**Gantry solar-panel cleaning robot**

**Who needs it, and why**
- Cleaning contractors and operators of ground-mounted solar farms in dry regions. Dust costs them yield, and water is scarce.
- They want a self-driving gantry that straddles one row of tables and brushes the glass dry.
- 50 machines a year. A middle-priced product: buyers compare it with crews and tractors.

**What it must do**
- Clean tables measuring 2.1 m up the slope, tilted 0 to 40°, with glass between 0.9 and 2.7 m above ground.
- Clean 5,000 m² an hour, stops included, for 2.5 hours on a charge.
- Pass steps of 0.4 m between neighbouring tables without stopping.
- Move itself to the next row within a strip 4 m deep at the row's end.
- Carry 10 kg of dust and dew on the cleaning head.

**Ground and weather**
- Gradients of 10% on soft soil; humps of 150 mm under one wheel.
- Wind to 12 m/s; air to 40 °C in full sun.
- IP65.

**Limits**
- At most 4.8 m wide, 2.8 m along the row and 4.1 m high.
- At most 750 kg.
- 48 V on board, to suit the sites' chargers.
- Ships knocked down in a 20-foot container and is bolted together on site.
- An emergency stop on the left and on the right side that works without software.

**Who makes it**
- A small-series machine builder with machining, sheet-metal, welding and assembly shops. Suppliers nearby offer castings, forgings, extrusions, mouldings, printed parts, gears, springs, coatings and electronics.

**Design reasoning**

**What the row asks of the machine**

A 2.1 m table at 5,000 m²/h needs 40 m/min without a pause. I take 50 m/min: 2.1 × 50 × 60 = 6,300 m²/h, which leaves a fifth for stops. The roller is 2.4 m long, so the robot may wander a little.

I size the drives for the full 750 kg, or 1.84 kN a wheel, and double that on humps. Sideways, I assume the wheels can push with 0.4 of their load.

**A portal that follows one wheel up a hump**

On uneven ground a rigid four-wheeled frame stands on three wheels and twists. So the portal stands on two bogies, each rocking on a 35 mm pin, with 1,750 mm between its wheels. A 150 mm hump tilts one bogie by 4.9°. The portal takes half of that, and each rocker turns about 2.5°. Rubber buffers meet at about 5°, and the range ends at 8°.

A portal on two pins would fall over, so eight coil-over struts hold it upright. Springs of 21.7 N/mm on a 0.51 m lever give 8 × 21,700 × 0.51² = 45 kN m/rad, or 790 N m a degree. The leaning weight and the springs' own preload take some back. I estimate 470 N m net, and a lean of about 2° in a 12 m/s wind.

**Wheels that drive and crab**

Turning round needs a circle of about 4.7 m, and the headland is 4 m deep. Skid steering therefore loses. All four wheels drive and steer through ±100°, so the robot crabs to the next row. It also keeps its high side where the next table has its high edge.

- **Drive:** 10% grade plus 8% rolling drag is 0.18 × 7,360 = 1,320 N. Each 750 W motor with an 80:1 right-angle reducer gives 120 N m. On a 280 mm tyre radius, four of them give 1,710 N.
- **Steering:** a standing tyre 204 mm wide at a friction of 0.7 and a mean lever of 0.073 m needs about 0.7 × 1,840 × 0.073 = 94 N m. A 200 W motor, a 100:1 reducer and a 40:92 gear pair give 120 N m.

King pins and axles run in pairs of 32008 taper roller bearings. The king pin has a 30 mm bore for the wheel's cables.

**One swinging rail for a beam that gets shorter**

The brush beam hangs between two lifts, 2,650 mm from pin to pin. At 40° it spans only 2,030 mm. Two fixed rails would need 620 mm of telescope in the beam, out in the dust. Instead the left rail stands fast and the right one swings from a pin 3,590 mm up. Beam, rail and portal form a triangle, so the two lift heights fix the beam's place.

Near level and high up, the right rail would have to swing too far out. It meets a buffer at 3.2°, and the left pin then gives way in slots, up to 106 mm against springs. A level brush so reaches glass from about 0.8 to 3.0 m.

The triangle has a bad side. With the right end high, beam and rail approach a toggle, so tilt stays under 26° low down and 22° at full height. Steeper tables are cleaned with the left end high. A wired tilt switch backs up the controller.

**Lifting fast enough for a step**

A step seen 4 m ahead leaves 4.8 s. At 100 mm/s the lifts rise 480 mm. A 20 mm screw of 10 mm lead would have to turn at 600 rpm, but at 2.8 m between bearings it whirls near 300. A steel-corded toothed belt has no such limit.

A 400 W motor with brake, a 50:1 worm reducer and a 32-tooth pulley give 950 N: 38.7 N m on a 40.7 mm radius. With friction, I estimate the lift load at up to 820 N in normal work, and at 950 N where the tilt switch trips. Acetal rollers run on a grooved 100 × 100 extrusion.

**The brush**

The roller turns at 240 rpm. A single 2.4 m core would be awkward to change, so there are two halves with a hanger bearing between them. Pulling two ball-lock pins frees a half. A 750 W motor over the hood drives through 10:1 and a 25:30 belt, for 25 N m.

At the hanger the brush groups stand 175 mm apart, against 82 elsewhere, and cloth 72 mm long cannot reach 87 mm sideways. If each group sweeps 41 mm to its side, as elsewhere, a stripe of 175 − 82 = 93 mm is left. So two fixed soft brushes, 120 mm wide, hang from the beam's rails, one ahead of the hanger and one behind it. Their fibres end level with the roller's cloth, and give way to a hand that reaches for the lock pins.

**Tubes, sheets and turned parts for fifty machines**

At this volume casting tools do not pay, so most pieces are sawn, laser cut, bent, welded or turned.

- **Side frames and girder:** 6061 tube, 60 × 120. If the two sides steer against each other, each pair of posts sees 1,470 N × 3.15 m = 4.6 kN m at the lower chord. That is about 75 MPa in a 3 mm wall. Welding leaves roughly 110 MPa of yield there, so I do not go thinner. The welds' fatigue life must still be worked out. Steel of that size would weigh three times as much.
- **Bogies, cradles and wheel carriers:** S355 sheet, welded into boxes or braced angles. They take the shocks, and their weight sits low.
- **King pins, axles and lift shafts:** turned from 42CrMo4, with ground bearing seats.
- **Gear guard:** the one moulded piece, in ASA. Its curved wall and raised crown would need many seams in sheet.

Motors, reducers, bearings, dampers, wheels, belts, roller halves, fixed brushes and nearly all electrics are bought.

**Power, heat, cables and stops**

Four 12 V, 107 Ah batteries in series hold 5.1 kWh. Driving on level ground takes about 0.7 kW, the brush 0.8, and controls, fans and brakes 0.25. With 90% usable that is 2.6 hours.

Each cabinet gives off up to 320 W, sun included. Fan and walls carry off an estimated 37 W/K, so the inside runs 9 K above the air.

Cables run inside the tubes and bogies, and down through the king pins with a turn of slack above each. The beam's cable hangs in a loop behind the right rail. Both stop buttons act by wire on a two-channel safety relay, which cuts the drives' torque and the contactor, and takes the supply from the brakes so that they close. A person in the robot's path is left to lidars and software, so that need is missed. Before release, safety scanners for outdoor use must be wired into the same relay; their fields, also for crabbing, and their cost have to be worked out. The model still lacks these scanners.

**Packing, assembly and service**

Girder, side frames, running gear, rails and beam are separate assemblies. Welded frames vary, so the main joints have 2 mm of play a side, filled with slotted shims. The girder is lowered onto dowels before it is screwed. The lower chords are pinned once the portal is square. Then come rails, beam and cabinets, and the batteries are connected last. Covers over each king pin and under each bogie give a hand access to the cables.

**Check against the brief**

- Table size, tilt and height: met up to 35°, where the 2.4 m roller reaches a centred table's low edge at 0.87 m, against 0.9. At 40° the lower limit switch stops it at 0.93 m. For 0.9 m the robot must run 32 to 115 mm toward the table's high side; if it can't hold that track, the right rail must be longer. On high, steep tables this rail's foot also swings in under the low edge: its distance from the table's posts is to be worked out.
- Glass under the middle hanger: to be tested. The fixed brushes, 120 mm wide, cover the 93 mm stripe with 13 mm to spare at each side, but they don't turn; a test must show that it comes clean.
- 5,000 m²/h: 6,300 calculated without stops. But 11 m of row take 13.2 s and may take 16.6, so a 0.4 m step every 11 m would use up all the time for stops. Whether steps and row changes fit into it is to be checked on the plan of a real site.
- 2.5 hours: 2.6 calculated on level ground, a thin margin; to be tested.
- 0.4 m steps: 0.48 m calculated; the scanner's view is to be tested. But rising 0.4 m takes 4 s, and at 50 m/min the brush misses 3.3 m of glass. The robot must slow to 6 m/min there, which leaves 0.4 m and takes 3.5 s a step from the time for stops: will the buyer accept that?
- 4 m headland: met by crabbing; at most 2.46 m long with the wheels across.
- 10 kg on the head: to be tested, since the lift load is only an estimate.
- 10% grade: met by calculation at 8% rolling drag in still air, with 1,320 N needed of 1,710; a 12 m/s headwind must be added to that sum, and soft soil is to be tested. 150 mm hump: the rockers use 2.5° of their 8°; the climb itself is to be tested.
- Wind: to be tested.
- 40 °C: 49 °C inside, estimated; to be tested. IP65: to be tested, above all at the fan filters.
- Size: met, at 4.26 m wide, 2.31 m long (2.46 m steered) and 3.70 m high, against 4.8, 2.8 and 4.1 m.
- 750 kg: the budget is 600 kg, but a first sum of the pieces is nearer 675. To be weighed.
- 48 V: met, by four 12 V batteries in series; ask whether the sites' chargers suit lithium iron phosphate, at 58 V. Container: met; the girder is 3.44 m long and a side frame 1.94 × 2.44 m, which goes in on its side. Inside there are 5.9 × 2.35 m, and 2.39 m of height.
- Emergency stops: met, one on each cabinet door, wired to the relay without software.
- People in the robot's path: missed, as the safety scanners are still lacking.
- Price: not costed; before release it must be worked out for 50 a year and compared with crews and tractors.

Weak spots that stay open:

- The lift motors' full peak, 1,900 N, would put 77 N m on a worm reducer rated at 70. On the right lift, where both belt runs pull on the idler, it would also bring the idler's nearer bearing to about its static rating. So the drives limit these motors to 1.5 times their rated current: 1,425 N and 58 N m, against a load of 950 N at most. Reducer and bearing depend on that setting, so it must be locked in the drives and checked on every machine.
- The steering has no brake. Whether friction holds the wheels' direction on a 10% slope with the power off is to be worked out; if not, its motors need brakes.

design.py (build123d, millimetres) builds the pieces and their assembly, and ends with product, the parts list, where each made piece names the folder of its shop programs. Its other words: bodies: what moves as one, the first standing still; joins: how the copies of a body hold; joints: a tree, each at 0 in the pose drawn; stops: copies that meet at the end of a range; loops: pins that close a linkage; couples: gears, screws, belts and cables; rolls: how it runs on the floor; springs: their two ends; cables: drawn only; order: each copy with the way it comes from, and how far; show: about six seconds of the product at work; along: threaded on before the wire is fixed; bends: pressed aside as the other moves; yearly: how many are made in a year; spec: the ratings, loads, sizes and flows of such a product; drives: what moves each axis; tools: tool points with their payload. Part 1 of 6:

FILE: design.py
"""Gantry solar-panel cleaning robot: a portal on two rocking bogies, with a brush beam between two belt lifts.

x runs across the panel row, y along it. A side's own frame has +x outward; the left side is the right one turned half round.
"""

import math
from collections import defaultdict
from functools import cache

from build123d import *


# Portal
HEIGHT, SIDE_X = 3700, 1780
TUBE_W, TUBE_H, TUBE_R = 60, 120, 2
TUBE_WALL, LIGHT_WALL, RUNG_WALL = 3, 2.5, 2
SHIM_T, LEAD_IN = 2, 3  # play at each side where one weldment goes into another; slotted shims, packed to suit, then fill it
POST_Y, KNEE_Z, SHOULDER_Z, FOOT_Y = 500, 1915, 3215, 940
SPLAY, LEAN = 35, 30  # lower and upper legs, from upright
RUNG_Z, RUNG_PITCH = 1945, 615
LOWER_CHORD_Z, TOP_CHORD_Y = 3150, 190
FOOT_REACH, FOOT_CAP_T, FOOT_LUG_T = 75, 8, 10
END_T, END_BOLTS_Y, BACKING_BAR = 15, (-112, -35, 35, 112), (260, 52, 15)
LEDGE_D, LEDGE_L, LEDGE_PINS = 12, 32, [(-72, -14), (72, -14)]  # the girder is lowered onto two dowels in each top bar
LAP_T, LAP_L, LAP_PITCH = 8, 200, 38
LAP_PIN_D, LAP_PIN_L = 12, 24  # spring pins, drilled in once the portal is square
CROSS_T, CROSS_SIZE, CROSS_X = 15, (100, 320), (1255, 1525)
ANTENNAS_X, ANTENNA_D, ANTENNA_H, ANTENNA_LEAD, ANTENNA_PLATE = (-1100, 900), 70, 22, 110, (160, 3)
RADIO_X, RADIO_Z, RADIO_D, RADIO_H = -500, 3645, 40, 60  # the 4G antenna hangs between the chords
SCANNER_X, SCANNER_Z, SCANNER_LEAD, SCANNER_PLATE = -900, 3615, 60, (75, 45, 5)  # its plate: above and below it, and thickness
WEDGE_T, WEDGE_Y, HORN_X, HORN_Z, MOST_SWING = 8, 52, 54, -192, 27
HATCH_T, HATCH_X, HATCH_D, HATCH_SCREWS = 3, 1646, 90, (84, 92)  # hand holes under the cable chord
CONNECTOR_Y, CONNECTOR_Z, CONNECTOR_NOSE, CONNECTOR_SCREWS = 180, -5, 12, (-22, 22)  # the harness parts at each end of the cable chord
SOCKET_SIZE, PLUG_SIZE = (30, 66, 38), (65, 60, 28)  # the socket passes the 84 x 40 window, and the plug the hand hole too
RIVET_NUTS = {6: (9, 14), 8: (11, 17), 10: (13, 20)}  # thread: hole, length
RIVET_NUT_D = RIVET_NUTS[10][0]
TOP_WINDOW_Y, TOP_WINDOW = 175, (84, 40, 6)  # cable way
TOP_Z = HEIGHT - TUBE_W / 2
TOP_Y = POST_Y - (TOP_Z - SHOULDER_Z) * math.tan(math.radians(LEAN))
FOOT_Z = KNEE_Z - (FOOT_Y - POST_Y) / math.tan(math.radians(SPLAY))
LOWER_LEG_L = (FOOT_Y - POST_Y) / math.sin(math.radians(SPLAY)) - FOOT_REACH
UPPER_LEG_L = (TOP_Z - SHOULDER_Z) / math.cos(math.radians(LEAN))
RUNG_L, CLEAR_X = 2 * POST_Y - TUBE_W, SIDE_X - TUBE_H / 2
CHORD_X, CHORD_Z = CLEAR_X - SHIM_T - END_T, HEIGHT - TUBE_W  # end and underside of the top chords
CROSS_Z, TOP_INNER_X = CHORD_Z - CROSS_T, TUBE_WALL - TUBE_H / 2
LAP_BOLTS = [(side * LAP_PITCH, row * LAP_PITCH) for side in (1, -1) for row in (-1, 0, 1)]
LAP_PINS = [(0, side * LAP_PITCH) for side in (1, -1)]

# Cradle and rocker; heights are above the rocker pin
ROCKER_Z, ROCKER_RANGE = 865, 8
CRADLE_T, EAR_R, CRADLE_FOOT = 4, 40, 225
HANGER_T, HANGER_W, HANGER_TOP, HANGER_BOLTS = 8, 150, 200, [(y, z) for y in (-50, 50) for z in (95, 170)]
WING_T, WING_L, WING_DROP = 10, 340, 40
WING_WINDOW = (110, 90, 20)  # sand falls through
ROCKER_PIN_D, ROCKER_PIN_L, ROCKER_BUSH_D, ROCKER_TUBE_D, ROCKER_TUBE_L = 35, 224, 45, 60, 176
CAP_D, CAP_PILOT, CAP_CIRCLE, CAP_THREAD_L = 120, 60, 96, 25
ROCKER_PLAY = 0.1  # of the greased pin in its bushes
BUFFER_D, BUFFER_H, BUFFER_Y = 100, 35, 110  # the wing meets a buffer at 5 degrees, and squeezes its edge by a quarter at 8
CRADLE_WEB_T, CRADLE_BELLY, CRADLE_TOP = 1.5, [(289, 53), (814, 276), (865, 283)], [(465, 259), (835, 345)]  # close the cradle to a box
STRUT_PLATE_T, STRUT_PLATE_SIZE = 10, (350, 90)
ANGLE_SIZE, ANGLE_T, ANGLE_L, ANGLE_TOP, ANGLE_BOLTS_Y = 35, 4, 1390, 295, (-670, -610, 610, 670)
BEARER_W, BEARER_H, BEARER_WALL, BEARER_L, BEARER_Y, BEARER_BOLT_X = 50, 25, 3, 270, 465, 85
CRADLE_X = TUBE_H / 2 + CRADLE_T
HANGER_X = CRADLE_X + SHIM_T

# Bogie
HALF_BASE, BOGIE_W, BOGIE_TOP, BOGIE_END, BOGIE_BELLY = 875, 200, 765, 665, 560
BELLY_Y, NECK_Y, LUG_R, LUG_FOOT = 285, 670, 72, 150
SIDE_T, TOP_T, BELLY_T, PAD_T, STRUT_PAD_T = 4, 2, 1.5, 8, 10
TOP_LIP = 4  # over the round ends
BELLY_HATCH_Y, BELLY_HATCH, BELLY_SCREWS = 200, 116, (144, 136)  # hand hole; its cover carries a lidar
BOGIE_CABLE_Y, RIB_Y, RIB_H, DOUBLER_T = 240, 130, 50, 6
STRUT_PAD_L, BULKHEAD_Y, BULKHEAD_DRAIN = 64, 672, 10  # the struts stand on a pad and a bulkhead, from side to side under the top
KING_HATCH_R, KING_HATCH_BACK, KING_COVER_T, KING_COVER_BACK = 75, 112, 2, 125  # hand hole over each king pin
KING_SCREWS = [(-86, -95), (86, -95), (0, 88)]
GLAND_D, GLAND_PITCH, GLAND_FLATS, GLAND_THREAD_L, GLAND_L, GLAND_X, GLAND_Z = 25, 1.5, 30, 8, 24, 50, 713  # split cable glands

# Struts
STRUT_LOW_X, STRUT_LOW_Y, STRUT_HIGH_X, CLEVIS_YAW = 40, 690, 140, 18
CLEVIS_GAP, CLEVIS_T, CLEVIS_PIN, CLEVIS_H, CLEVIS_L, CLEVIS_TAPER, CLEVIS_FLOOR = 22, 6, 33, 45, 40, 10, 8
BALL_R, SEAT_AT, COLLAR_AT, DAMPER_L, ROD_L = 10, 46, 112, 225, 262
DAMPER_STROKE = 160  # from 292 to 452 between its eyes; the rocker uses 308 to 447
BODY_D, BODY_AT, ROD_D, BOSS_D, BOSS_AT = 38, 86, 12, 30, SEAT_AT - 4  # the body is threaded from end to end; the seat lies on the rod's boss
# Eight springs of 21.7 N/mm right the portal with 470 N m a degree, net of its weight. The hardest stop, 2.9 m/s2, leans it 2.5 degrees;
# it meets the buffers at 5.4 m/s2, or in a wind of 19 m/s along the row.
COIL_D, COIL_WIRE, COIL_TURNS, COIL_PRELOAD = 72, 9, 12, 85
STRUT_LOW_Z = BOGIE_TOP + CLEVIS_PIN
STRUT_HIGH_Z = ROCKER_Z + CRADLE_FOOT - STRUT_PLATE_T - CLEVIS_PIN
STRUT_L = math.dist((STRUT_LOW_X, STRUT_LOW_Y, STRUT_LOW_Z), (STRUT_HIGH_X, FOOT_Y, STRUT_HIGH_Z))
COIL_L = STRUT_L - SEAT_AT - COLLAR_AT
DAMPER_RANGE = [math.ceil(STRUT_L - ROD_L - 30 - DAMPER_STROKE), math.floor(STRUT_L - ROD_L - 30)]

# Wheel module; x is outward from the king pin
TYRE_R, TYRE_W, WHEEL_X, STEER_RANGE = 280, 204, -12, 100  # tyre 22 x 8.00-12
WHEEL_CIRCLE, WHEEL_PILOT, AXLE_FLANGE_D = 100, 60, 122  # wheel face: 4 x M12 on 100
DECK_Z, DECK_T, WEB_X, WEB_T, WEB_W, CHEEK_T = 621, 10, 104, 8, 188, 4
WEB_CABLE, WEB_WINDOW, WEB_WINDOW_Z = (66, 596), (100, 160, 25), 465
CABLE_GUARD_X, CABLE_GUARD_W, CABLE_GUARD_T, CABLE_GUARD_SCREWS = (-45, 98), 180, 2, [(x, y) for x in (-28, 32) for y in (-76, 76)]
PIN_CAP_WALL, PIN_CAP_SKIRT, PIN_CAP_H, PIN_CAP_FIT = 3, 10, 14, 0.05
MODULE, GEAR_TEETH, PINION_TEETH, GEAR_W, GEAR_Z, BACKLASH = 2.5, 92, 40, 20, 634, 0.2
GEAR_RECESS, GEAR_WEB, STOP_R, STOP_PIN_D = 206, 8, 86, 12
GUARD_R, GUARD_NOSE_R, GUARD_WALL, GUARD_H, GUARD_SCREWS = 125, 60, 2.5, 27.5, [(124, 57), (124, -57), (-128, 0)]
GUARD_CROWN = 4.5  # over the pinion's end washer
NIPPLE_ANGLE, SHIELD_T = 70, 0.3  # a grease nipple under the teeth, and a Nilos ring over the upper bearing
TAPER_BORE, TAPER_OD, TAPER_W, SEAL_BORE, SEAL_W, KM_D, KM_W = 40, 68, 19, 50, 8, 58, 11  # 32008, seal 50 x 68, self-locking nut GUK M40 x 1.5
CONE_FIT, CUP_FIT, BALL_FIT = 0.02, 0.04, 0.012  # interference of the bearing seats: m5, P7, and m5 or M7
KING_BORE, KING_FLANGE_D, KING_CIRCLE, KING_LOWER, KING_UPPER = 30, 80, 62, 20, 59
HOUSING_D, HOUSING_FLANGE_D, HOUSING_CIRCLE = 90, 146, 122
HUB_D, HUB_FLANGE_D, HUB_CIRCLE, HUB_PILOT, HUB_INNER, HUB_OUTER = 82, 156, 138, 80, 16, 66
WHEEL_RATIO, WHEEL_REDUCER_CIRCLE, WHEEL_SHAFT_D = 80, 106, 22
PLANET_L, CORNER_AT, CORNER_RISE = 138, 188, 115
STEER_RATIO, REDUCER_PILOT, REDUCER_CIRCLE, STEER_REDUCER_L = 100, 60, 80, 151
SHAFT_D, KEY_W, SHAFT_SHOULDER = 20, 6, 4
KEYS = {5: (5, 3), 6: (6, 3.5), 8: (7, 4)}  # DIN 6885, width: height, depth in the shaft
PINION_X = MODULE * (GEAR_TEETH + PINION_TEETH) / 2
STOP_ANGLE = STEER_RANGE + 2 * math.degrees(math.asin(STOP_PIN_D / 2 / STOP_R))
MOTOR_FACE = {80: (70, 90, 19, 35, 6), 60: (50, 70, 14, 30, 5)}  # frame: pilot, bolt circle, shaft, its length, screw and key
MOTOR_L = {"wheel": 180, "steering": 110, "lift": 150, "brush": 125}
SOCKET_BACK, SOCKET_REACH, ELBOW_RISE, ELBOW_L, PLUG_L = 35, 12, 26, 25, 50  # motor sockets, straight or angled, and their 20 mm plugs

# Lifts; z runs up the rail from its drive pulley, and the beam lies toward -x
RAIL_W, RAIL_WALL, GROOVE_W, GROOVE_FLOOR = 100, 4, 76.6, 29.6
RAIL_START, RAIL_END, RAIL_PIVOT, LEFT_PIVOT = -90, 2986, 2954, -58  # the left rail hangs by its drive end
PIVOT_X, PIVOT_Z, LEFT_RAIL_X, LEFT_RAIL_Z = 1385, 3590, -1540, 3522
PULLEY_TEETH, BELT_PITCH, BELT_TEETH, BELT_W, BELT_T, BELT_Y = 32, 8, 748, 30, 2.2, -95  # HTD 8M
PULLEY_PILOT, PULLEY_CIRCLE, PULLEY_FLANGE_D, PULLEY_BEARING_Y, PULLEY_HUB_Y = 48, 63, 75, 50, 76
WORM_RATIO, WORM_OFFSET, WORM_FACE, WORM_Y, WORM_CASE = 50, 50, 80, 135, (120, 144, 82)  # worm reducer NMRV 050
WORM_BORE, WORM_HUB, WORM_KEY_W, WORM_SPIGOT, WORM_CIRCLE, WORM_COLLAR = 25, 92, 8, 70, 85, 28  # its hollow shaft and its face, 4 x M8
ADAPTER_T, ADAPTER_BOSS, ADAPTER_NECK, IDLER_FLOAT = 10, 23, 68, 1.5
HEAD_T, HEAD_W, HEAD_START, DOWEL_D, HEAD_DOWELS = 20, 76, 2903, 16, [(-19, 2921), (19, 2921)]
BALL_OD, SLEEVE_HOLE = 42, 10.2  # 6004 bearings; crush sleeves
STOP_D, STOP_H, STOP_Z, RIGHT_STOP_Z = 25, 15, 56, 2750
SWITCH_Z, SWITCH_Y, RAIL_CABLE_Z = (152, 2566, 2624), 14, 1415
SWITCH_NOSE, SWITCH_TAIL, SWITCH_W, SWITCH_T, SWITCH_SCREW, SWITCH_GAP = 44, 10, 40, 14, 14, 3
SIDE_ROLLER_D, FACE_ROLLER_D, SIDE_ROLLERS_Z, FACE_ROLLERS_Z = 76, 42, (-15, 73, 161), (-85, 175)
ROLLER_W = {"Side roller": 17, "Face roller": 20}
PAD_D, PAD_X, PADS_Z, PAD_PLAY = 20, -26, (-58, 204), 0.2  # slide pads guide a carriage along the row
BRACKET_T, BRACKET_R, BRACKET_Y, BRACKET_X, BRACKET_BOLTS_Z, SIDE_PLATE_T = 8, 8, 45, -100, (-5, 95), 8
FORK_T, FORK_GAP, FORK_H, FORK_BOLT_Y, FORK_BOLT_Z, HINGE_X = 8, 300, 100, 82, 25, -160
TRIP_ANGLE, CAM_ANGLE, CAM_DEPTH = 35, 40, 14  # a notch in the right fork trips the tilt switch
TILT_SWITCH_AT = FORK_H / 2 + SWITCH_GAP + SWITCH_NOSE
BELT_ANGLE_T, BELT_ANGLE_Z, JAWS_Z, JAW_W, JAW_L, JAW_T, JAW_BOLTS = 5, (-170, 240), (70, 142), 54, 56, 15, (40, 32)
LIFT_FLANGE_D, BACKING_T = 88, 5  # of the HTD 32-8M-30 pulleys; the backing keeps the belt angle 3 clear of them
HINGE_D, HINGE_BUSH_D, BUSH_FLANGE_D, CLIP_D, CLIP_W = 20, 25, 35, 19, 1.2  # circlip DIN 471 20
PIN_PLAY, BUSH_FIT, BUSH_CLOSING = 0.05, 0.08, 0.05  # a bronze bush is pressed in, and its bore then closes to the nominal size
END_PLAY, CLIP_PLAY = 0.5, 0.3  # at each side, between bent or welded cheeks
ARM_X, ARM_T, ARM_H, SLOT_ROLLER_D, FLOAT = -240, 6, 144, 30, (0, 106)  # the left fork and its slots
PUSH_Y, PUSH_D, PUSH_HEAD_D, PUSH_HEAD, PUSH_L, TAB_X = 186, 28, 38, 20, 240, 225  # push rods, from the left pin
PUSH_COIL_D, PUSH_WIRE, PUSH_TURNS, PUSH_FREE = 36, 3.2, 22, 308  # each spring presses with 140 to 285 N
STAY_T, STAY_W, STAY_Z, STAY_PITCH, STAY_BUFFER_D, STAY_BUFFER_H = 6, (140, 80), 1100, 18, 40, 15
PULLEY_R = PULLEY_TEETH * BELT_PITCH / 2 / math.pi - 0.7
IDLER_Z = (BELT_TEETH - PULLEY_TEETH) * BELT_PITCH / 2
FACE_ROLLER_X = -(RAIL_W + FACE_ROLLER_D) / 2 - 0.1
SIDE_PLATE_X, SIDE_PLATE_Y = BRACKET_X + BRACKET_T + BRACKET_R, BRACKET_Y + BRACKET_T
PUSH_COIL_L, STAY_X = TAB_X - PUSH_HEAD, RAIL_W / 2 - LEFT_RAIL_X
LEFT_PIVOT_Z, LIFT_SOCKET_AT = LEFT_RAIL_Z - LEFT_PIVOT, WORM_FACE + MOTOR_L["lift"] - SOCKET_BACK
LEAD_RISE = 15
# Cable ways in the cable chord: x, drop, diameter
CHORD_HOLES = [(LEFT_RAIL_X + 30, 0, 50), (LEFT_RAIL_X + LIFT_SOCKET_AT, 0, 20), (PIVOT_X + 37, 0, 50),
               *[(x - ANTENNA_LEAD, -LEAD_RISE, 20) for x in ANTENNAS_X], (RADIO_X - ANTENNA_LEAD, LEAD_RISE, 20), (SCANNER_X - SCANNER_LEAD, LEAD_RISE, 20)]

# Brush beam; x runs along it from the left pin
BEAM_L, BEAM_TILT, LEFT_PIN_Z, MOST_TILT, MOST_RISE = 2650, 15.3, 1478, 60, 28
BEAM_Y, BEAM_RAIL_T, BEAM_RAIL_H, SLOT_Z, SLOT_DEPTH = 110, 30, 100, 22, 9
BEAM_CHEEK_T, BEAM_CHEEK_L, BEAM_CHEEK_R, CHEEK_BOLTS = 8, 215, 44, (46, 121, 190)
PLATE_T, RAIL_OVERHANG = 12, 10
HOOD_T, HOOD_TOP, HOOD_TOP_Y, HOOD_SCREWS = 1.5, 158, 48, 6
BRUSH_Z, BRUSH_D, CORE_D, ROLLER_L, ROLLER_X, ROLLER_GAP = -65, 200, 56, 2400, 1288, 82
RINGS, RING_PITCH, RING_T, RING_END = 14, 82, 12, 62
SOCKET_L, LOCK_PIN_AT, UNIT_BOLTS, UNIT_H = 40, 20, 90, 33  # flange units UCFL204
CORE_WALL, CORE_FLOAT, UNIT_RECESS = 2, 3, 2
LOCK_HOLE, LOCK_PLAY, LOCK_BALLS = 8, 0.05, 0.4  # ball-lock pins 8, in reamed holes
HANGER_TIP = -128  # 37 behind the brush's tips
BRUSH_RATIO, BRUSH_REDUCER_L, BRUSH_TEETH, BRUSH_BELT_W, MOTOR_Z = 10, 105, (25, 30), 12, 225  # 8M belt with carbon cords
MOTOR_SLIDE = 5  # tensions that belt
COVER_H, COVER_T, COVER_SCREWS_Z = 33, 2, (60, 150)
SPACER_L = COVER_H - COVER_T
COVER = [(-48, -85), (-14, HANGER_TIP), (14, HANGER_TIP), (48, -85), (48, 277), (26, 300), (-26, 300), (-48, 277)]
SENSORS_X = (330, 2130, 2330)
PLATES_X = (CHEEK_BOLTS[0], (CHEEK_BOLTS[0] + BEAM_L - CHEEK_BOLTS[1]) / 2, BEAM_L - CHEEK_BOLTS[1])
BEAM_RAIL_L = PLATES_X[2] - PLATES_X[0] + 2 * RAIL_OVERHANG
HALF_ROLLER_L, DRIVE_X = (ROLLER_L - ROLLER_GAP) / 2, PLATES_X[2] - PLATE_T / 2
STRIPE_X = ROLLER_X + RING_END + ((RINGS - 1) * RING_PITCH - HALF_ROLLER_L) / 2  # midway between the brush groups beside the middle hanger
STRIPE_W, STRIPE_H, STRIPE_T, STRIPE_SCREWS = 120, 40, 8, (STRIPE_X - 40, STRIPE_X + 40)  # the backs of the fixed brushes that sweep there
HOOD_L = DRIVE_X - PLATES_X[1]  # two halves that fit the press brake
HOOD_HOLES = [(PLATES_X[1] + (k - (HOOD_SCREWS - 1) / 2) * 470, y) for k in range(HOOD_SCREWS) for y in (-125, 125)]
BRUSH_PULLEY_R = [teeth * BELT_PITCH / 2 / math.pi - 0.8 for teeth in BRUSH_TEETH]


def swing_for(point, side=HINGE_X):
    """The right rail's angle, inward, and the height along it, at which a point (x, z) lies that far outward of its middle."""
    dx, dz = PIVOT_X - point[0], PIVOT_Z - point[1]
    return math.degrees(math.atan2(dx, dz) + math.asin(side / math.hypot(dx, dz))), RAIL_PIVOT - math.sqrt(dx**2 + dz**2 - side**2)


def beam_end(height, tilt):
    return LEFT_PIN_X + BEAM_L * math.cos(math.radians(tilt)), height + BEAM_L * math.sin(math.radians(tilt))


def pose(height, tilt):
    """Where lifts and slide stand, with the left pin at that height and the beam at that tilt."""
    (x, z), lean = beam_end(height, tilt), math.radians(LEAST_SWING)
    slide = max(0, math.ceil(x - PIVOT_X + (PIVOT_Z - z) * math.tan(lean) - HINGE_X / math.cos(lean)))
    return {"left lift": LEFT_PIN_Z - height, "right lift": round(swing_for((x - slide, z))[1] - RIGHT_HEIGHT), "beam slide": slide}


LEFT_PIN_X, LEFT_HEIGHT = LEFT_RAIL_X - ARM_X, LEFT_RAIL_Z - LEFT_PIN_Z
SWING, RIGHT_HEIGHT = swing_for(beam_end(LEFT_PIN_Z, BEAM_TILT))
LEAST_SWING = swing_for((STAY_X - STAY_BUFFER_H, STAY_Z - STAY_BUFFER_D / 2), RAIL_W / 2)[0]  # the right rail meets its buffer
LEFT_TOP = LEFT_RAIL_Z - STOP_Z - (STOP_D + SIDE_ROLLER_D) / 2 + SIDE_ROLLERS_Z[0]

# Cabinets; z is above their underside
CABINET_BACK, CABINET_FRONT, CABINET_Y, CABINET_H, SHEET_T, SHEET_R = -125, 148, 490, 653, 2, 3
CORNER_R, ROOF_R, EAVES = 20, 8, 10
RETURN_W, DOOR_H, DOOR_D, DOOR_GAP, ROOF_H, OPENING_TOP = 25, 612, 20, 2, 37, 590
RIM_T, RIM_H, RIM_BEND, RIM_INSET, GASKET_W, GASKET_T = 3, 15, 12, 5.5, 14, 7.5  # the rim sinks a third into the gasket
VENT_X, VENT_Z, VENT_D, VENT_W, FAN_BOLTS = 15, 480, 110, 160, 105
VENT_T, PLEATS, PLEAT_PITCH, FAN_T = 20, 13, 8, 25
LOCK_Y, LOCKS_Z, HINGES_Z = 440, (95, 505), (110, 480)
PANEL_Z, PANEL_SIZE, BUTTON_Z, BUTTON_PITCH, BUTTON_HOLE = 355, (220, 160), 155, 130, 22.5
MOUNT_X, MOUNT_T, MOUNT_SIZE, MOUNT_Z = -111, 4, (910, 556), 307
MOUNT_BOLTS = [(y, z) for y in (-440, 255, 440) for z in (45, 569)]
BATTERY, BATTERIES_Y, TIERS_Z, TRAY_T, TRAY_L = (172, 330, 215), (-258, 77), (66, 335), 4, 670
DRIVES_Y, DRIVE_Z = (290, 350, 410), 200
ENTRY_PITCH, ENTRY_SIZE, ENTRY_RIM, ENTRY_H = 30, (90, 150), 14, 17  # split cable entry frame with 3 x 5 seals
BATTERY_D, TRUNK_D, BUS_D, BEAM_D, WHEEL_D, SERVO_D, FEED_D, SAFETY_D, SENSOR_D, SIGNAL_D = 11, 15, 12, 12, 10, 8, 11, 7, 6, 5  # cables
BOARD_SIZE, BOARD_HOLES, BOARD_AT = (100, 70), (90, 60), (385, 520)
BOARD_PLUGS = {"bus": (-36, -15), "panel": (12, 27), "drives": (39, 15), "fan": (38, -15), "host": (-14, -27)}
WHEELS_Y, LIMITS_Y, STEERING_Y, TRUNK_Y, LIFT_Y = range(DRIVES_Y[0], DRIVES_Y[-1] + 1, ENTRY_PITCH)
# The seals' bores at (x, y), one for each cable; the other seals are blind
ENTRIES = {(side * ENTRY_PITCH, y): d for side in (1, -1) for y, d in ((WHEELS_Y, WHEEL_D), (LIMITS_Y, SENSOR_D), (STEERING_Y, SERVO_D))}
ENTRIES |= {(ENTRY_PITCH, TRUNK_Y): TRUNK_D, (-ENTRY_PITCH, TRUNK_Y): BUS_D, (-ENTRY_PITCH, LIFT_Y): SERVO_D}
MORE_ENTRIES = {"Battery": {(ENTRY_PITCH, LIFT_Y): BEAM_D}, "Control": {(0, y): SENSOR_D for y in (WHEELS_Y, LIMITS_Y, STEERING_Y, TRUNK_Y, LIFT_Y)} | {(ENTRY_PITCH, LIFT_Y): SENSOR_D}}
CABINET_Z = ROCKER_Z + ANGLE_TOP + BEARER_H
DOOR_X, MOUNT_FACE = CABINET_FRONT + DOOR_GAP + DOOR_D, MOUNT_X + MOUNT_T
# Units on the mounting plates: middle (y, z), then width, height and depth
UNITS = {
    "Distribution block": ((350, 356), (150, 44, 50)),
    "Terminal strip": ((380, 406), (100, 44, 35)),
    "Battery fuse block": ((280, 406), (36, 44, 50)),
    "Main fuse": ((290, 455), (60, 30, 35)),
    "Isolator": ((390, 455), (60, 44, 60)),
    "Main contactor": ((288, 520), (56, 56, 70)),
    "Navigation computer": ((-220, 440), (220, 160, 62)),
    "RTK receiver": ((80, 460), (150, 100, 45)),
    "DC converter": ((80, 200), (160, 100, 40)),
    "Control fuse block": ((-80, 200), (72, 90, 70)),
    "Safety relay": ((-220, 200), (46, 100, 110)),
}
BATTERY_UNITS, CONTROL_UNITS = list(UNITS)[:6], list(UNITS)[:2] + list(UNITS)[6:]
CONTACTS_AT, BASE_SCREWS = (-260, 110), [(28, 0), (-28, 0)]
# Windows in the mounting plates: middle (y, z), width and height
PLATE_WINDOWS = {"Battery": [(-90, 175, 250, 160), (-90, 440, 250, 160)], "Control": [(-90, 95, 600, 60), (-90, 305, 600, 60)]}

CLEARANCE = {3: 3.4, 4: 4.5, 5: 5.5, 6: 6.6, 8: 9, 10: 11, 12: 13.5, 16: 17.5}
PITCH = {3: 0.5, 4: 0.7, 5: 0.8, 6: 1, 8: 1.25, 10: 1.5, 12: 1.75, 16: 2}
UP, DOWN, OUT, IN, FORE, AFT = (0, 0, 1), (0, 0, -1), (1, 0, 0), (-1, 0, 0), (0, 1, 0), (0, -1, 0)
BOTH = (1, -1)
STANDING = (Align.CENTER, Align.CENTER, Align.MIN)
HANGING = (Align.CENTER, Align.CENTER, Align.MAX)


# ---------------------------------------------------------------- Sketches and features


def outline(points, plane=Plane.XY):
    """A sketch through corners (x, y) or (x, y, radius)."""
    if sum(a[0] * b[1] - a[1] * b[0] for a, b in zip(points, points[1:] + points[:1])) < 0:
        points = points[::-1]
    with BuildSketch(plane) as sketch:
        Polygon(*[p[:2] for p in points], align=None)
        for x, y, radius in (p for p in points if len(p) > 2):
            fillet(sketch.vertices().sort_by_distance((x, y, 0))[0], radius)
    return sketch.sketch


def mirrored(half):
    """The whole of an outline that is symmetric about x = 0."""
    return half + [(-p[0], *p[1:]) for p in half[::-1] if p[0]]


def section(points):
    """Half a round piece's section, corners (radius, z), to revolve about z."""
    return outline(points, Plane.XZ)


def strip(points, t, r, plane=Plane.XY):
    """The edge view of a bent sheet: points lie on one face, the metal to the left of them; inside a bend is r, or its point's own radius."""
    corners, insides = [Vector(p[:2]) for p in points], [p[2] if len(p) > 2 else r for p in points]
    runs = [(b - a).normalized() for a, b in zip(corners, corners[1:])]
    face, back = [], []
    for corner, inside, a, b in zip(corners, insides, runs[:1] + runs, runs + runs[-1:]):
        other, turn = corner + Vector(-a.Y - b.Y, a.X + b.X) * (t / (1 + a.dot(b))), a.cross(b).Z
        radii = [(), ()] if abs(turn) < 1e-6 else [(inside + t,), (inside,)] if turn > 0 else [(inside,), (inside + t,)]
        face.append((corner.X, corner.Y, *radii[0]))
        back.append((other.X, other.Y, *radii[1]))
    return outline(face + back[::-1], plane)


def pan(corners, height, t, r, gap=0):
    """A sheet on z = 0 with a flange bent up along each side of its outline; the corners run anticlockwise."""
    with BuildSketch() as floor:
        Polygon(*corners, align=None)
        offset(amount=-r - t, kind=Kind.INTERSECTION)
    extrude(floor.sketch, t, dir=UP)
    middle = floor.face().center()
    for edge in floor.sketch.edges():
        out = edge.tangent_at(0).cross(Vector(UP))
        out *= math.copysign(1, out.dot(edge.center() - middle))
        across = Plane(edge.center(), out, out.cross(Vector(UP)))
        extrude(strip([(-1, 0), (r + t, 0), (r + t, height)], t, r, across), edge.length / 2 - gap, both=True)


def spot(point=(0, 0, 0), z=UP, x=None):
    """A place by its origin and the directions of its z and x."""
    x = x or (FORE if abs(Vector(z).normalized().X) > 0.9 else OUT)
    return Location(Plane(point, x, z))


def ring(d, count, start=0):
    """Points evenly round a circle."""
    turns = [math.radians(start + 360 * k / count) for k in range(count)]
    return [(d / 2 * math.cos(a), d / 2 * math.sin(a)) for a in turns]


def grid(width, height, x=0, y=0):
    """The corners of a rectangle."""
    return [(x + a * width / 2, y + b * height / 2) for a in BOTH for b in BOTH]


def on(z, points):
    return [(x, y, z) for x, y in points]


def holes(d, points, face=UP, depth=None):
    """Holes from a face that looks along 'face'; right through without a depth."""
    with Locations(*[spot(p, face) for p in points]):
        Hole(d / 2, depth)


def countersunk(thread, points, face=UP):
    """Holes for ISO 10642 heads."""
    with Locations(*[spot(p, face) for p in points]):
        CounterSinkHole(CLEARANCE[thread] / 2, 1.12 * thread, 20, 90)


def blind_threads(thread, points, face, depth):
    """Tapped holes with their core drilled three pitches deeper."""
    core, bottom = (thread - PITCH[thread]) / 2, depth + 3 * PITCH[thread]
    tool = [(0, 0), (thread / 2, 0), (thread / 2, -depth), (core, -depth), (core, -bottom), (0, -bottom - 0.6 * core)]
    for place in (spot(p, face) for p in points):
        revolve(place * section(tool), Axis(place.position, face), mode=Mode.SUBTRACT)


def open_slots(width, points, mouth):
    """In a sketch: slots that run from these points down to an edge at y = mouth, where they flare."""
    r = width / 2
    for x, y in points:
        with Locations((x, y)):
            Circle(r, mode=Mode.SUBTRACT)
        slot = mirrored([(r + LEAD_IN, mouth - 1), (r + LEAD_IN, mouth), (r, mouth + 2 * LEAD_IN), (r, y)])
        add(outline([(x + u, v) for u, v in slot]), mode=Mode.SUBTRACT)


def keyway(bore, start, end, width=KEY_W):
    """A hub's keyway toward +x."""
    height, seat = KEYS[width]
    with Locations((0, 0, start)):
        Box(bore / 2 + height - seat + 0.3, width, end - start, align=(Align.MIN, Align.CENTER, Align.MIN), mode=Mode.SUBTRACT)


def key_shape(shaft, middle, length, width=KEY_W):
    """The plan of a parallel key on the floor of its seat, toward +x."""
    with BuildSketch(Plane.YZ.offset(shaft / 2 - KEYS[width][1])) as key:
        with Locations((0, middle)):
            SlotOverall(length, width, rotation=90)
    return key.sketch


def gear_outline(teeth):
    """Involute teeth of 20 degrees, one centred on +x."""
    pitch, pressure = MODULE * teeth / 2, math.radians(20)
    root, tip = pitch - 1.25 * MODULE, pitch + MODULE

    def flank(tooth, side, r):
        roll = math.acos(min(pitch * math.cos(pressure) / r, 1))
        half = math.pi / 2 / teeth - BACKLASH / 2 / pitch + math.tan(pressure) - pressure - math.tan(roll) + roll
        angle = 2 * math.pi * tooth / teeth + side * half
        return r * math.cos(angle), r * math.sin(angle)

    with BuildSketch() as wheel:
        with BuildLine():
            for k in range(teeth):
                ThreePointArc([flank(k, -1, r) for r in (root, pitch, tip)])
                Line(flank(k, -1, tip), flank(k, 1, tip))
                ThreePointArc([flank(k, 1, r) for r in (tip, pitch, root)])
                Line(flank(k, 1, root), flank(k + 1, -1, root))
        make_face()
    return wheel.sketch


def box_tube(w, h, wall, length, start=0, end=0):
    """Rectangular tube along x from 0, w wide in y; its ends are mitred by start and end."""
    with BuildSketch(Plane.YZ.offset(-w)) as profile:
        RectangleRounded(w, h, TUBE_R)
        Rectangle(w - 2 * wall, h - 2 * wall, mode=Mode.SUBTRACT)
    extrude(profile.sketch, length + 2 * w)
    a, b = (w * math.tan(math.radians(mitre)) for mitre in (start, end))
    extrude(outline([(-a, -w), (length - b, -w), (length + b, w), (a, w)]), h, both=True, mode=Mode.INTERSECT)


def sleeve(outer, bore, start, end, edge=0.5):
    """The corners of a chamfered sleeve's half section."""
    r, b = outer / 2, bore / 2
    return [(b + edge, start), (r - edge, start), (r, start + edge), (r, end - edge), (r - edge, end), (b + edge, end), (b, end - edge), (b, start + edge)]


# ---------------------------------------------------------------- Side frames and girder


def make_lower_leg():
    with BuildPart() as leg:
        box_tube(TUBE_W, TUBE_H, TUBE_WALL, LOWER_LEG_L, 0, SPLAY / 2)
    return leg.part


def make_post():
    with BuildPart() as post:
        box_tube(TUBE_W, TUBE_H, TUBE_WALL, SHOULDER_Z - KNEE_Z, -SPLAY / 2, -LEAN / 2)
        for d, points in ((RIVET_NUT_D, LAP_BOLTS), (LAP_PIN_D, LAP_PINS)):
            holes(d, [(LOWER_CHORD_Z - KNEE_Z + x, -TUBE_W / 2, z) for z, x in points], AFT, 6)
    return post.part


def make_upper_leg():
    with BuildPart() as leg:
        box_tube(TUBE_W, TUBE_H, TUBE_WALL, UPPER_LEG_L, LEAN / 2, (LEAN - 90) / 2)
    return leg.part


SOCKET_X = TOP_INNER_X + SOCKET_SIZE[0] / 2


def make_top_bar():
    with BuildPart() as bar:
        box_tube(TUBE_W, TUBE_H, TUBE_WALL, 2 * TOP_Y, (90 - LEAN) / 2, (LEAN - 90) / 2)
        holes(CLEARANCE[10], [(TOP_Y + y, 0, -TUBE_H / 2) for y in END_BOLTS_Y], DOWN, 6)
        holes(LEDGE_D, [(TOP_Y + y, -z, -TUBE_H / 2) for y, z in LEDGE_PINS], DOWN, 6)
        holes(CLEARANCE[4], [(TOP_Y + side * (CONNECTOR_Y + y), TUBE_W / 2, SOCKET_X) for side in BOTH for y in CONNECTOR_SCREWS], FORE, 6)  # the spare pair drains
        with BuildSketch(Plane.XY.offset(-TUBE_H / 2)):  # cable windows into the chords
            with Locations([(TOP_Y + side * TOP_WINDOW_Y, 0) for side in BOTH]):
                RectangleRounded(*TOP_WINDOW)
        extrude(amount=TUBE_WALL, mode=Mode.SUBTRACT)
    return bar.part


def make_backing_bar():
    """Inside a top bar. It takes the girder's screws, and spreads their pull over the wall from corner to corner."""
    length, height, t = BACKING_BAR
    with BuildPart() as bar:
        with BuildSketch():
            RectangleRounded(length, height, 4)
        extrude(amount=t)
        holes(10, [(y, 0, 0) for y in END_BOLTS_Y])
        holes(LEDGE_D, on(0, LEDGE_PINS))
    return bar.part


def make_rung():
    with BuildPart() as rung:
        box_tube(TUBE_W, TUBE_H, RUNG_WALL, RUNG_L)
        holes(6, [(60, TUBE_W / 2, 0)], FORE, 6)  # vent and drain
    return rung.part


def make_foot_cap():
    with BuildPart() as cap:
        with BuildSketch():
            RectangleRounded(TUBE_H, TUBE_W, TUBE_R)
            RectangleRounded(80, 36, 12, mode=Mode.SUBTRACT)  # cable way and drain
        extrude(amount=FOOT_CAP_T)
    return cap.part


def make_foot_lug():
    with BuildPart() as lug:
        with BuildSketch():
            Circle(TUBE_W / 2 - TUBE_R)
            Rectangle(FOOT_REACH - FOOT_CAP_T, TUBE_W - 2 * TUBE_R, align=(Align.MIN, Align.CENTER))
        extrude(amount=FOOT_LUG_T)
        holes(CLEARANCE[16], [(0, 0, 0)])
    return lug.part


def make_foot_shim():
    r = TUBE_W / 2 - TUBE_R
    with BuildPart() as shim:
        with BuildSketch():
            Circle(r)
            open_slots(CLEARANCE[16], [(0, 0)], -r)
        extrude(amount=SHIM_T)
    return shim.part


def make_lower_chord():
    with BuildPart() as chord:
        box_tube(TUBE_W, TUBE_H, LIGHT_WALL, 2 * (CLEAR_X - SHIM_T))
    return chord.part


def make_lap_plate():
    with BuildPart() as plate:
        with BuildSketch():
            with Locations((LAP_L / 2 - TUBE_H / 2 + 6, 0)):
                RectangleRounded(LAP_L, TUBE_H - 14, 4)
        extrude(amount=LAP_T)
        holes(CLEARANCE[10], on(0, LAP_BOLTS))
        holes(LAP_PIN_D, on(0, LAP_PINS))
    return plate.part


def make_top_chord():
    with BuildPart() as chord:
        box_tube(TUBE_W, TUBE_H, LIGHT_WALL, 2 * CHORD_X)
    return chord.part


def make_cable_chord():
    with BuildPart() as chord:
        box_tube(TUBE_W, TUBE_H, LIGHT_WALL, 2 * CHORD_X)
        for x, drop, d in CHORD_HOLES:
            holes(d, [(CHORD_X + x, drop, -TUBE_H / 2)], DOWN, 6)
        for x in (CHORD_X + side * HATCH_X for side in BOTH):
            holes(HATCH_D, [(x, TUBE_W / 2, 0)], FORE, 6)
            holes(RIVET_NUTS[6][0], [(x, TUBE_W / 2, z) for x, z in grid(*HATCH_SCREWS, x)], FORE, 6)
    return chord.part


def hatch_cover(screws):
    """A plate over a hand hole, with a screw in each corner."""
    with BuildSketch() as plan:
        RectangleRounded(screws[0] + 20, screws[1] + 20, 10)
    extrude(plan.sketch, HATCH_T)
    holes(CLEARANCE[6], on(0, grid(*screws)))


def make_chord_cover():
    with BuildPart() as cover:
        hatch_cover(HATCH_SCREWS)
    return cover.part


def girder_end():
    """In a sketch: the girder's end, with its cable windows, and slots for the dowels that it rests on."""
    RectangleRounded(2 * TOP_CHORD_Y + TUBE_H, TUBE_W, TUBE_R)
    with Locations([(side * TOP_WINDOW_Y, 0) for side in BOTH]):
        RectangleRounded(*TOP_WINDOW, mode=Mode.SUBTRACT)
    open_slots(LEDGE_D + 0.5, [(y, z - 0.25) for y, z in LEDGE_PINS], -TUBE_W / 2)


def make_end_plate():
    with BuildPart() as plate:
        with BuildSketch():
            girder_end()
        extrude(amount=END_T)
        holes(CLEARANCE[10], [(y, 0, 0) for y in END_BOLTS_Y])
    return plate.part


def make_girder_shim():
    with BuildPart() as shim:
        with BuildSketch():
            girder_end()
            open_slots(CLEARANCE[10], [(y, 0) for y in END_BOLTS_Y], -TUBE_W / 2)
        extrude(amount=SHIM_T)
    return shim.part


def make_cross_plate():
    with BuildPart() as plate:
        with BuildSketch():
            RectangleRounded(*CROSS_SIZE, 8)
        extrude(amount=CROSS_T)
        holes(22, [(29, 0, 0)])  # cable way into the left rail
    return plate.part


def make_antenna_plate():
    """An antenna's ground plane, between the chords. They hide the sky up to 5 degrees only."""
    length, t = ANTENNA_PLATE
    with BuildPart() as plate:
        Box(length, 2 * TOP_CHORD_Y - TUBE_H, t, align=STANDING)
        holes(CLEARANCE[10], [(0, 0, 0)])
    return plate.part


def make_scanner_plate():
    """Stands between the chords. Origin on the row scanner's axis."""
    (above, below, t), half, under = SCANNER_PLATE, TOP_CHORD_Y - TUBE_H / 2, CHORD_Z - SCANNER_Z
    with BuildPart() as plate:
        extrude(outline(mirrored([(below, -below, 20), (half, under), (half, above)])), t)
        holes(CLEARANCE[5], on(0, BASE_SCREWS))
        holes(24, [(0, 0, 0)])
    return plate.part


def make_wedge_plate():
    """The right rail swings between two. Origin at the rail's pivot."""
    top, x, z = CROSS_Z - PIVOT_Z, HORN_X, HORN_Z
    with BuildPart() as plate:
        extrude(outline([(-680, top), (-680, -176, 14), (-110, -42, 200), (x, -35, 15), (x, z, 8), (x + 27, z, 8), (190, -30, 20), (322, -24, 10), (322, top)]), WEDGE_T)
        extrude(outline([(-578, 16, 5), (-578, -86, 5), (-290, -14, 5), (-290, 16, 5)]), WEDGE_T, mode=Mode.SUBTRACT)
        holes(16, [(-654, -142, 0), (-654, -20, 0), (298, 0, 0)])
        holes(HINGE_D, [(0, 0, 0)])
    return plate.part


def make_rail_lug():
    """The left rail hangs between two. Origin at its pivot."""
    r, top = 19, CROSS_Z - LEFT_PIVOT_Z
    with BuildPart() as lug:
        with BuildSketch():
            add(outline(mirrored([(r, 0), (r, 8, 20), (CROSS_SIZE[0] / 2 - 8, top)])))
            Circle(r)
        extrude(amount=WEDGE_T)
        holes(HINGE_D, [(0, 0, 0)])
    return lug.part


def make_rail_stay():
    """From a cradle to its rail: the left rail is screwed to it, and the right one's buffer. Origin at the rocker pin, on the hanger's face."""
    reach, z, (foot, head) = SIDE_X - HANGER_X - HANGER_T - STAY_X, STAY_Z - ROCKER_Z, (w / 2 for w in STAY_W)
    with BuildPart() as stay:
        extrude(strip([(reach - STAY_T, z + 25), (reach - STAY_T, HANGER_TOP), (0, HANGER_TOP), (0, 78)], STAY_T, 9, Plane.XZ), foot, both=True)
        plan = [(0, foot), (20, foot), (reach - 20, head), (reach, head)]
        extrude(outline(plan + [(x, -y) for x, y in plan[::-1]]), 2 * z, mode=Mode.INTERSECT)
        holes(CLEARANCE[10], [(STAY_T, y, z) for y, z in HANGER_BOLTS], OUT, 10)
        holes(CLEARANCE[8], [(reach, 0, z)], OUT, 10)
        with BuildSketch(Plane.YZ.offset(reach)):
            with Locations([(side * STAY_PITCH, z) for side in BOTH]):
                SlotCenterToCenter(6, CLEARANCE[8], rotation=90)  # for the frame's tolerance in height
        extrude(amount=-STAY_T, mode=Mode.SUBTRACT)
    return stay.part


# ---------------------------------------------------------------- Cradle and rocker block


def make_cradle_plate():
    ear, a, b = FOOT_Z - ROCKER_Z, FOOT_Y - EAR_R, FOOT_Y + EAR_R
    half = [(290, 50, 80), (815, 272, 40), (870, 280, 25), (a, CRADLE_FOOT), (b, CRADLE_FOOT), (b, ear), (a, ear), (a, 362, 35), (700, 325), (345, 235, 200), (90, 205)]
    with BuildPart() as plate:
        with BuildSketch():
            add(outline(mirrored(half)))
            with Locations([(side * FOOT_Y, ear) for side in BOTH]):
                Circle(EAR_R)
        extrude(amount=CRADLE_T)
        holes(CLEARANCE[16], [(side * FOOT_Y, ear, 0) for side in BOTH])
        holes(CLEARANCE[10], on(0, HANGER_BOLTS))
        holes(RIVET_NUTS[8][0], [(y, ANGLE_TOP - 21, 0) for y in ANGLE_BOLTS_Y])
    return plate.part


def make_cradle_belly():
    """Joins the cradle plates along their lower edges. Origin at the rocker pin."""
    with BuildPart() as belly:
        extrude(strip([(-y, z) for y, z in CRADLE_BELLY[::-1]] + CRADLE_BELLY, CRADLE_WEB_T, 3, Plane.YZ), TUBE_H / 2, both=True)
        holes(50, [(0, BOGIE_CABLE_Y, 0)])
        holes(12, [(0, 0, 0)])  # drain
    return belly.part


def make_cradle_top():
    """Makes a torsion box of a cradle's arm."""
    with BuildPart() as top:
        Box(TUBE_H, round(math.dist(*CRADLE_TOP)), CRADLE_WEB_T, align=(Align.CENTER, Align.MIN, Align.MIN))
    return top.part


def make_strut_plate():
    with BuildPart() as plate:
        with BuildSketch():
            RectangleRounded(*STRUT_PLATE_SIZE, 35)
        extrude(amount=STRUT_PLATE_T)
        holes(10, [(side * STRUT_HIGH_X, 0, 0) for side in BOTH])
    return plate.part


def make_rocker_hanger():
    """The face z = its thickness looks at the cradle, and has a lead-in."""
    with BuildPart() as hanger:
        extrude(outline(mirrored([(HANGER_W / 2, -WING_DROP), (HANGER_W / 2, HANGER_TOP, 5)])), HANGER_T)
        lead_in = [(HANGER_TOP, HANGER_T - LEAD_IN), (HANGER_TOP, HANGER_T), (HANGER_TOP - LEAD_IN, HANGER_T)]
        extrude(outline(lead_in, Plane.YZ), HANGER_W, both=True, mode=Mode.SUBTRACT)
        holes(ROCKER_TUBE_D + 0.4, [(0, 0, 0)])
        holes(CLEARANCE[10], on(0, HANGER_BOLTS))
    return hanger.part


def make_hanger_shim():
    """Drops over a hanger's four bolts."""
    low, top = HANGER_BOLTS[0][1] - 25, HANGER_TOP - LEAD_IN
    with BuildPart() as shim:
        with BuildSketch():
            add(outline(mirrored([(HANGER_W / 2, low, 5), (HANGER_W / 2, top, 5)])))
            open_slots(CLEARANCE[10], HANGER_BOLTS[1::2], low)
        extrude(amount=SHIM_T)
    return shim.part


def make_rocker_wing():
    with BuildPart() as wing:
        with BuildSketch():
            RectangleRounded(2 * (HANGER_X + HANGER_T + 6), WING_L, 70)
            RectangleRounded(*WING_WINDOW, mode=Mode.SUBTRACT)
        extrude(amount=WING_T)
    return wing.part


def make_rocker_tube():
    with BuildPart() as tube:
        revolve(section(sleeve(ROCKER_TUBE_D, ROCKER_BUSH_D, -ROCKER_TUBE_L / 2, ROCKER_TUBE_L / 2, 1)))
        holes(6, [(ROCKER_TUBE_D / 2, 0, 0)], OUT, 12)  # grease fills the tube, and drives dirt out through both bushes
    return tube.part


def make_rocker_bush():
    r, b, flange = (ROCKER_BUSH_D + BUSH_FIT) / 2, (ROCKER_PIN_D + BUSH_CLOSING) / 2, (BOGIE_W - ROCKER_TUBE_L) / 2 - DOUBLER_T - END_PLAY
    with BuildPart() as bush:
        revolve(section([(b + 0.5, -35), (r - 0.5, -35), (r, -34), (r, 0), (29, 0), (29, flange - 0.5), (28.5, flange), (b + 1, flange), (b, flange - 1), (b, -34.5)]))
    return bush.part


def make_rocker_pin():
    r, end = (ROCKER_PIN_D - ROCKER_PLAY) / 2, ROCKER_PIN_L / 2
    with BuildPart() as pin:
        revolve(section([(0, -end), (r - 1, -end), (r, 2 - end), (r, end - 2), (r - 1, end), (0, end)]))
        blind_threads(10, [(0, 0, end)], UP, CAP_THREAD_L)
        blind_threads(10, [(0, 0, -end)], DOWN, CAP_THREAD_L)
    return pin.part


def make_rocker_cap():
    """Holds one end of the rocker pin. z = 0 lies on the bogie's lug."""
    floor, pilot, b = (ROCKER_PIN_L - BOGIE_W) / 2 - SIDE_T, CAP_PILOT / 2 - 0.15, ROCKER_PIN_D / 2
    lug = SIDE_T + DOUBLER_T
    with BuildPart() as cap:
        revolve(section([(5.5, floor), (b, floor), (b, 1 - lug), (b + 1, -lug), (pilot - 1, -lug), (pilot, 1 - lug), (pilot, 0),
                         (CAP_D / 2, 0), (CAP_D / 2, 5), (CAP_D / 2 - 1, 6), (34, 6), (28, 12), (5.5, 12)]))
        holes(CLEARANCE[6], on(0, ring(CAP_CIRCLE, 6)))
    return cap.part

def make_tray_angle():
    """Corner on the x axis, one leg along +y and one along +z."""
    a, t = ANGLE_SIZE, ANGLE_T
    with BuildPart() as angle:
        extrude(outline([(0, 0), (a, 0), (a, t), (t, t), (t, a), (0, a)], Plane.YZ), ANGLE_L / 2, both=True)
        holes(CLEARANCE[8], [(x, 0, 21) for x in ANGLE_BOLTS_Y], AFT, 8)
        holes(CLEARANCE[8], [(side * BEARER_Y, BEARER_BOLT_X - CRADLE_X, 0) for side in BOTH], DOWN, 8)
    return angle.part


def make_bearer():
    with BuildPart() as bearer:
        box_tube(BEARER_W, BEARER_H, BEARER_WALL, BEARER_L)
        holes(CLEARANCE[8], [(BEARER_L / 2 + side * BEARER_BOLT_X, 0, 0) for side in BOTH])
    return bearer.part


# ---------------------------------------------------------------- Bogie and struts


def make_bogie_side():
    """Origin at the rocker pin."""
    top, end, belly = (z - ROCKER_Z for z in (BOGIE_TOP, BOGIE_END, BOGIE_BELLY))
    flank = math.atan2(top, LUG_FOOT) + math.acos(LUG_R / math.hypot(top, LUG_FOOT))
    half = [(BELLY_Y, belly), (NECK_Y, end), (HALF_BASE, end), (HALF_BASE, top), (LUG_FOOT, top, 30), (0, LUG_R / math.sin(flank), LUG_R)]
    with BuildPart() as side:
        extrude(outline(mirrored(half)), SIDE_T)
        holes(CAP_PILOT, [(0, 0, 0)])
        holes(6, on(0, ring(CAP_CIRCLE, 6)))
    return side.part


def make_lug_doubler():
    """Inside a lug."""
    with BuildPart() as doubler:
        Cylinder(CAP_D / 2 - 2, DOUBLER_T, align=STANDING)
        Hole(CAP_PILOT / 2)
        holes(6, on(0, ring(CAP_CIRCLE, 6)))
    return doubler.part


def make_bogie_rib():
    """Under a rocker buffer."""
    with BuildPart() as rib:
        Box(BOGIE_W, RIB_H, SIDE_T)
    return rib.part


BOGIE_ENDS = [Rot(0, 0, turn) * Pos(0, HALF_BASE) for turn in (0, 180)]


def round_end(r, back):
    """A sketch that is round about a king pin, and runs back toward the bogie's middle."""
    with BuildSketch() as plan:
        Circle(r)
        add(outline(mirrored([(r, -back, 12), (r, 0)])))
    return plan.sketch


def make_bogie_top():
    with BuildPart() as top:
        with BuildSketch():
            SlotCenterToCenter(2 * HALF_BASE, BOGIE_W + 2 * (SIDE_T + TOP_LIP), rotation=90)
            with Locations([(side * BOGIE_W, 0) for side in BOTH]):
                Rectangle(BOGIE_W, 2 * HALF_BASE, mode=Mode.SUBTRACT)
            add([end * round_end(KING_HATCH_R, KING_HATCH_BACK) for end in BOGIE_ENDS], mode=Mode.SUBTRACT)
        extrude(amount=TOP_T)
        holes(RIVET_NUT_D, [(0, side * BUFFER_Y, 0) for side in BOTH])
        holes(50, [(0, BOGIE_CABLE_Y, 0)])
        holes(CLEARANCE[10], on(0, grid(2 * STRUT_LOW_X, 2 * STRUT_LOW_Y)))
        holes(RIVET_NUTS[6][0], [(end * Pos(p)).position for end in BOGIE_ENDS for p in KING_SCREWS])
    return top.part


def make_king_cover():
    """Origin on the king pin."""
    with BuildPart() as cover:
        extrude(round_end(BOGIE_W / 2 + SIDE_T, KING_COVER_BACK), KING_COVER_T)
        holes(CLEARANCE[6], on(0, KING_SCREWS))
    return cover.part


def make_bogie_belly():
    rise = BOGIE_END - BOGIE_BELLY
    short = 1 - 1.5 / (NECK_Y - BELLY_Y)
    tip = BELLY_Y + (NECK_Y - BELLY_Y) * short
    with BuildPart() as belly:
        extrude(strip([(-tip, rise * short), (-BELLY_Y, 0), (BELLY_Y, 0), (tip, rise * short)], BELLY_T, 3, Plane.YZ), BOGIE_W / 2, both=True)
        holes(12, [(0, 0, 0)])  # drain
        with BuildSketch():
            with Locations((0, BELLY_HATCH_Y)):
                RectangleRounded(BELLY_HATCH, BELLY_HATCH, 20)
        extrude(amount=BELLY_T, mode=Mode.SUBTRACT)
        holes(RIVET_NUTS[6][0], on(0, grid(*BELLY_SCREWS, y=BELLY_HATCH_Y)))
    return belly.part


def make_belly_cover():
    with BuildPart() as cover:
        hatch_cover(BELLY_SCREWS)
        holes(CLEARANCE[5], on(0, BASE_SCREWS))
        holes(24, [(0, 0, 0)])
    return cover.part


def make_bogie_end():
    with BuildPart() as end:
        with BuildSketch():
            Circle(BOGIE_W / 2 + SIDE_T)
            Circle(BOGIE_W / 2, mode=Mode.SUBTRACT)
            Rectangle(2 * BOGIE_W, BOGIE_W, align=(Align.CENTER, Align.MAX), mode=Mode.SUBTRACT)
        extrude(amount=BOGIE_TOP - TOP_T - BOGIE_END)
    return end.part


def make_king_pad():
    """Closes the bogie's end from below. Origin on the king pin."""
    with BuildPart() as pad:
        with BuildSketch():
            Circle(BOGIE_W / 2)
            Rectangle(BOGIE_W, HALF_BASE - NECK_Y + 1.5, align=(Align.CENTER, Align.MAX))
        extrude(amount=PAD_T)
        holes(HOUSING_D + 0.3, [(0, 0, 0)])
        holes(8, on(0, ring(HOUSING_CIRCLE, 6)))
    return pad.part


STRUT_PAD_Z = BOGIE_TOP - TOP_T - STRUT_PAD_T


def make_strut_pad():
    """Welded to both sides and the bulkhead. The clevises' screws clamp the top sheet onto it."""
    with BuildPart() as pad:
        Box(BOGIE_W, STRUT_PAD_L, STRUT_PAD_T, align=STANDING)
        holes(10, [(side * STRUT_LOW_X, 0, 0) for side in BOTH])
    return pad.part


def make_bulkhead():
    """Between the king pad and the strut pad; it carries two cable glands, and drains at its corners. y is the height."""
    half, low, drain = BOGIE_W / 2, BOGIE_END + PAD_T, BULKHEAD_DRAIN
    with BuildPart() as bulkhead:
        extrude(outline(mirrored([(half - drain, low), (half, low + drain), (half, STRUT_PAD_Z)])), SIDE_T)
        holes(GLAND_D, [(side * GLAND_X, GLAND_Z, 0) for side in BOTH])
    return bulkhead.part
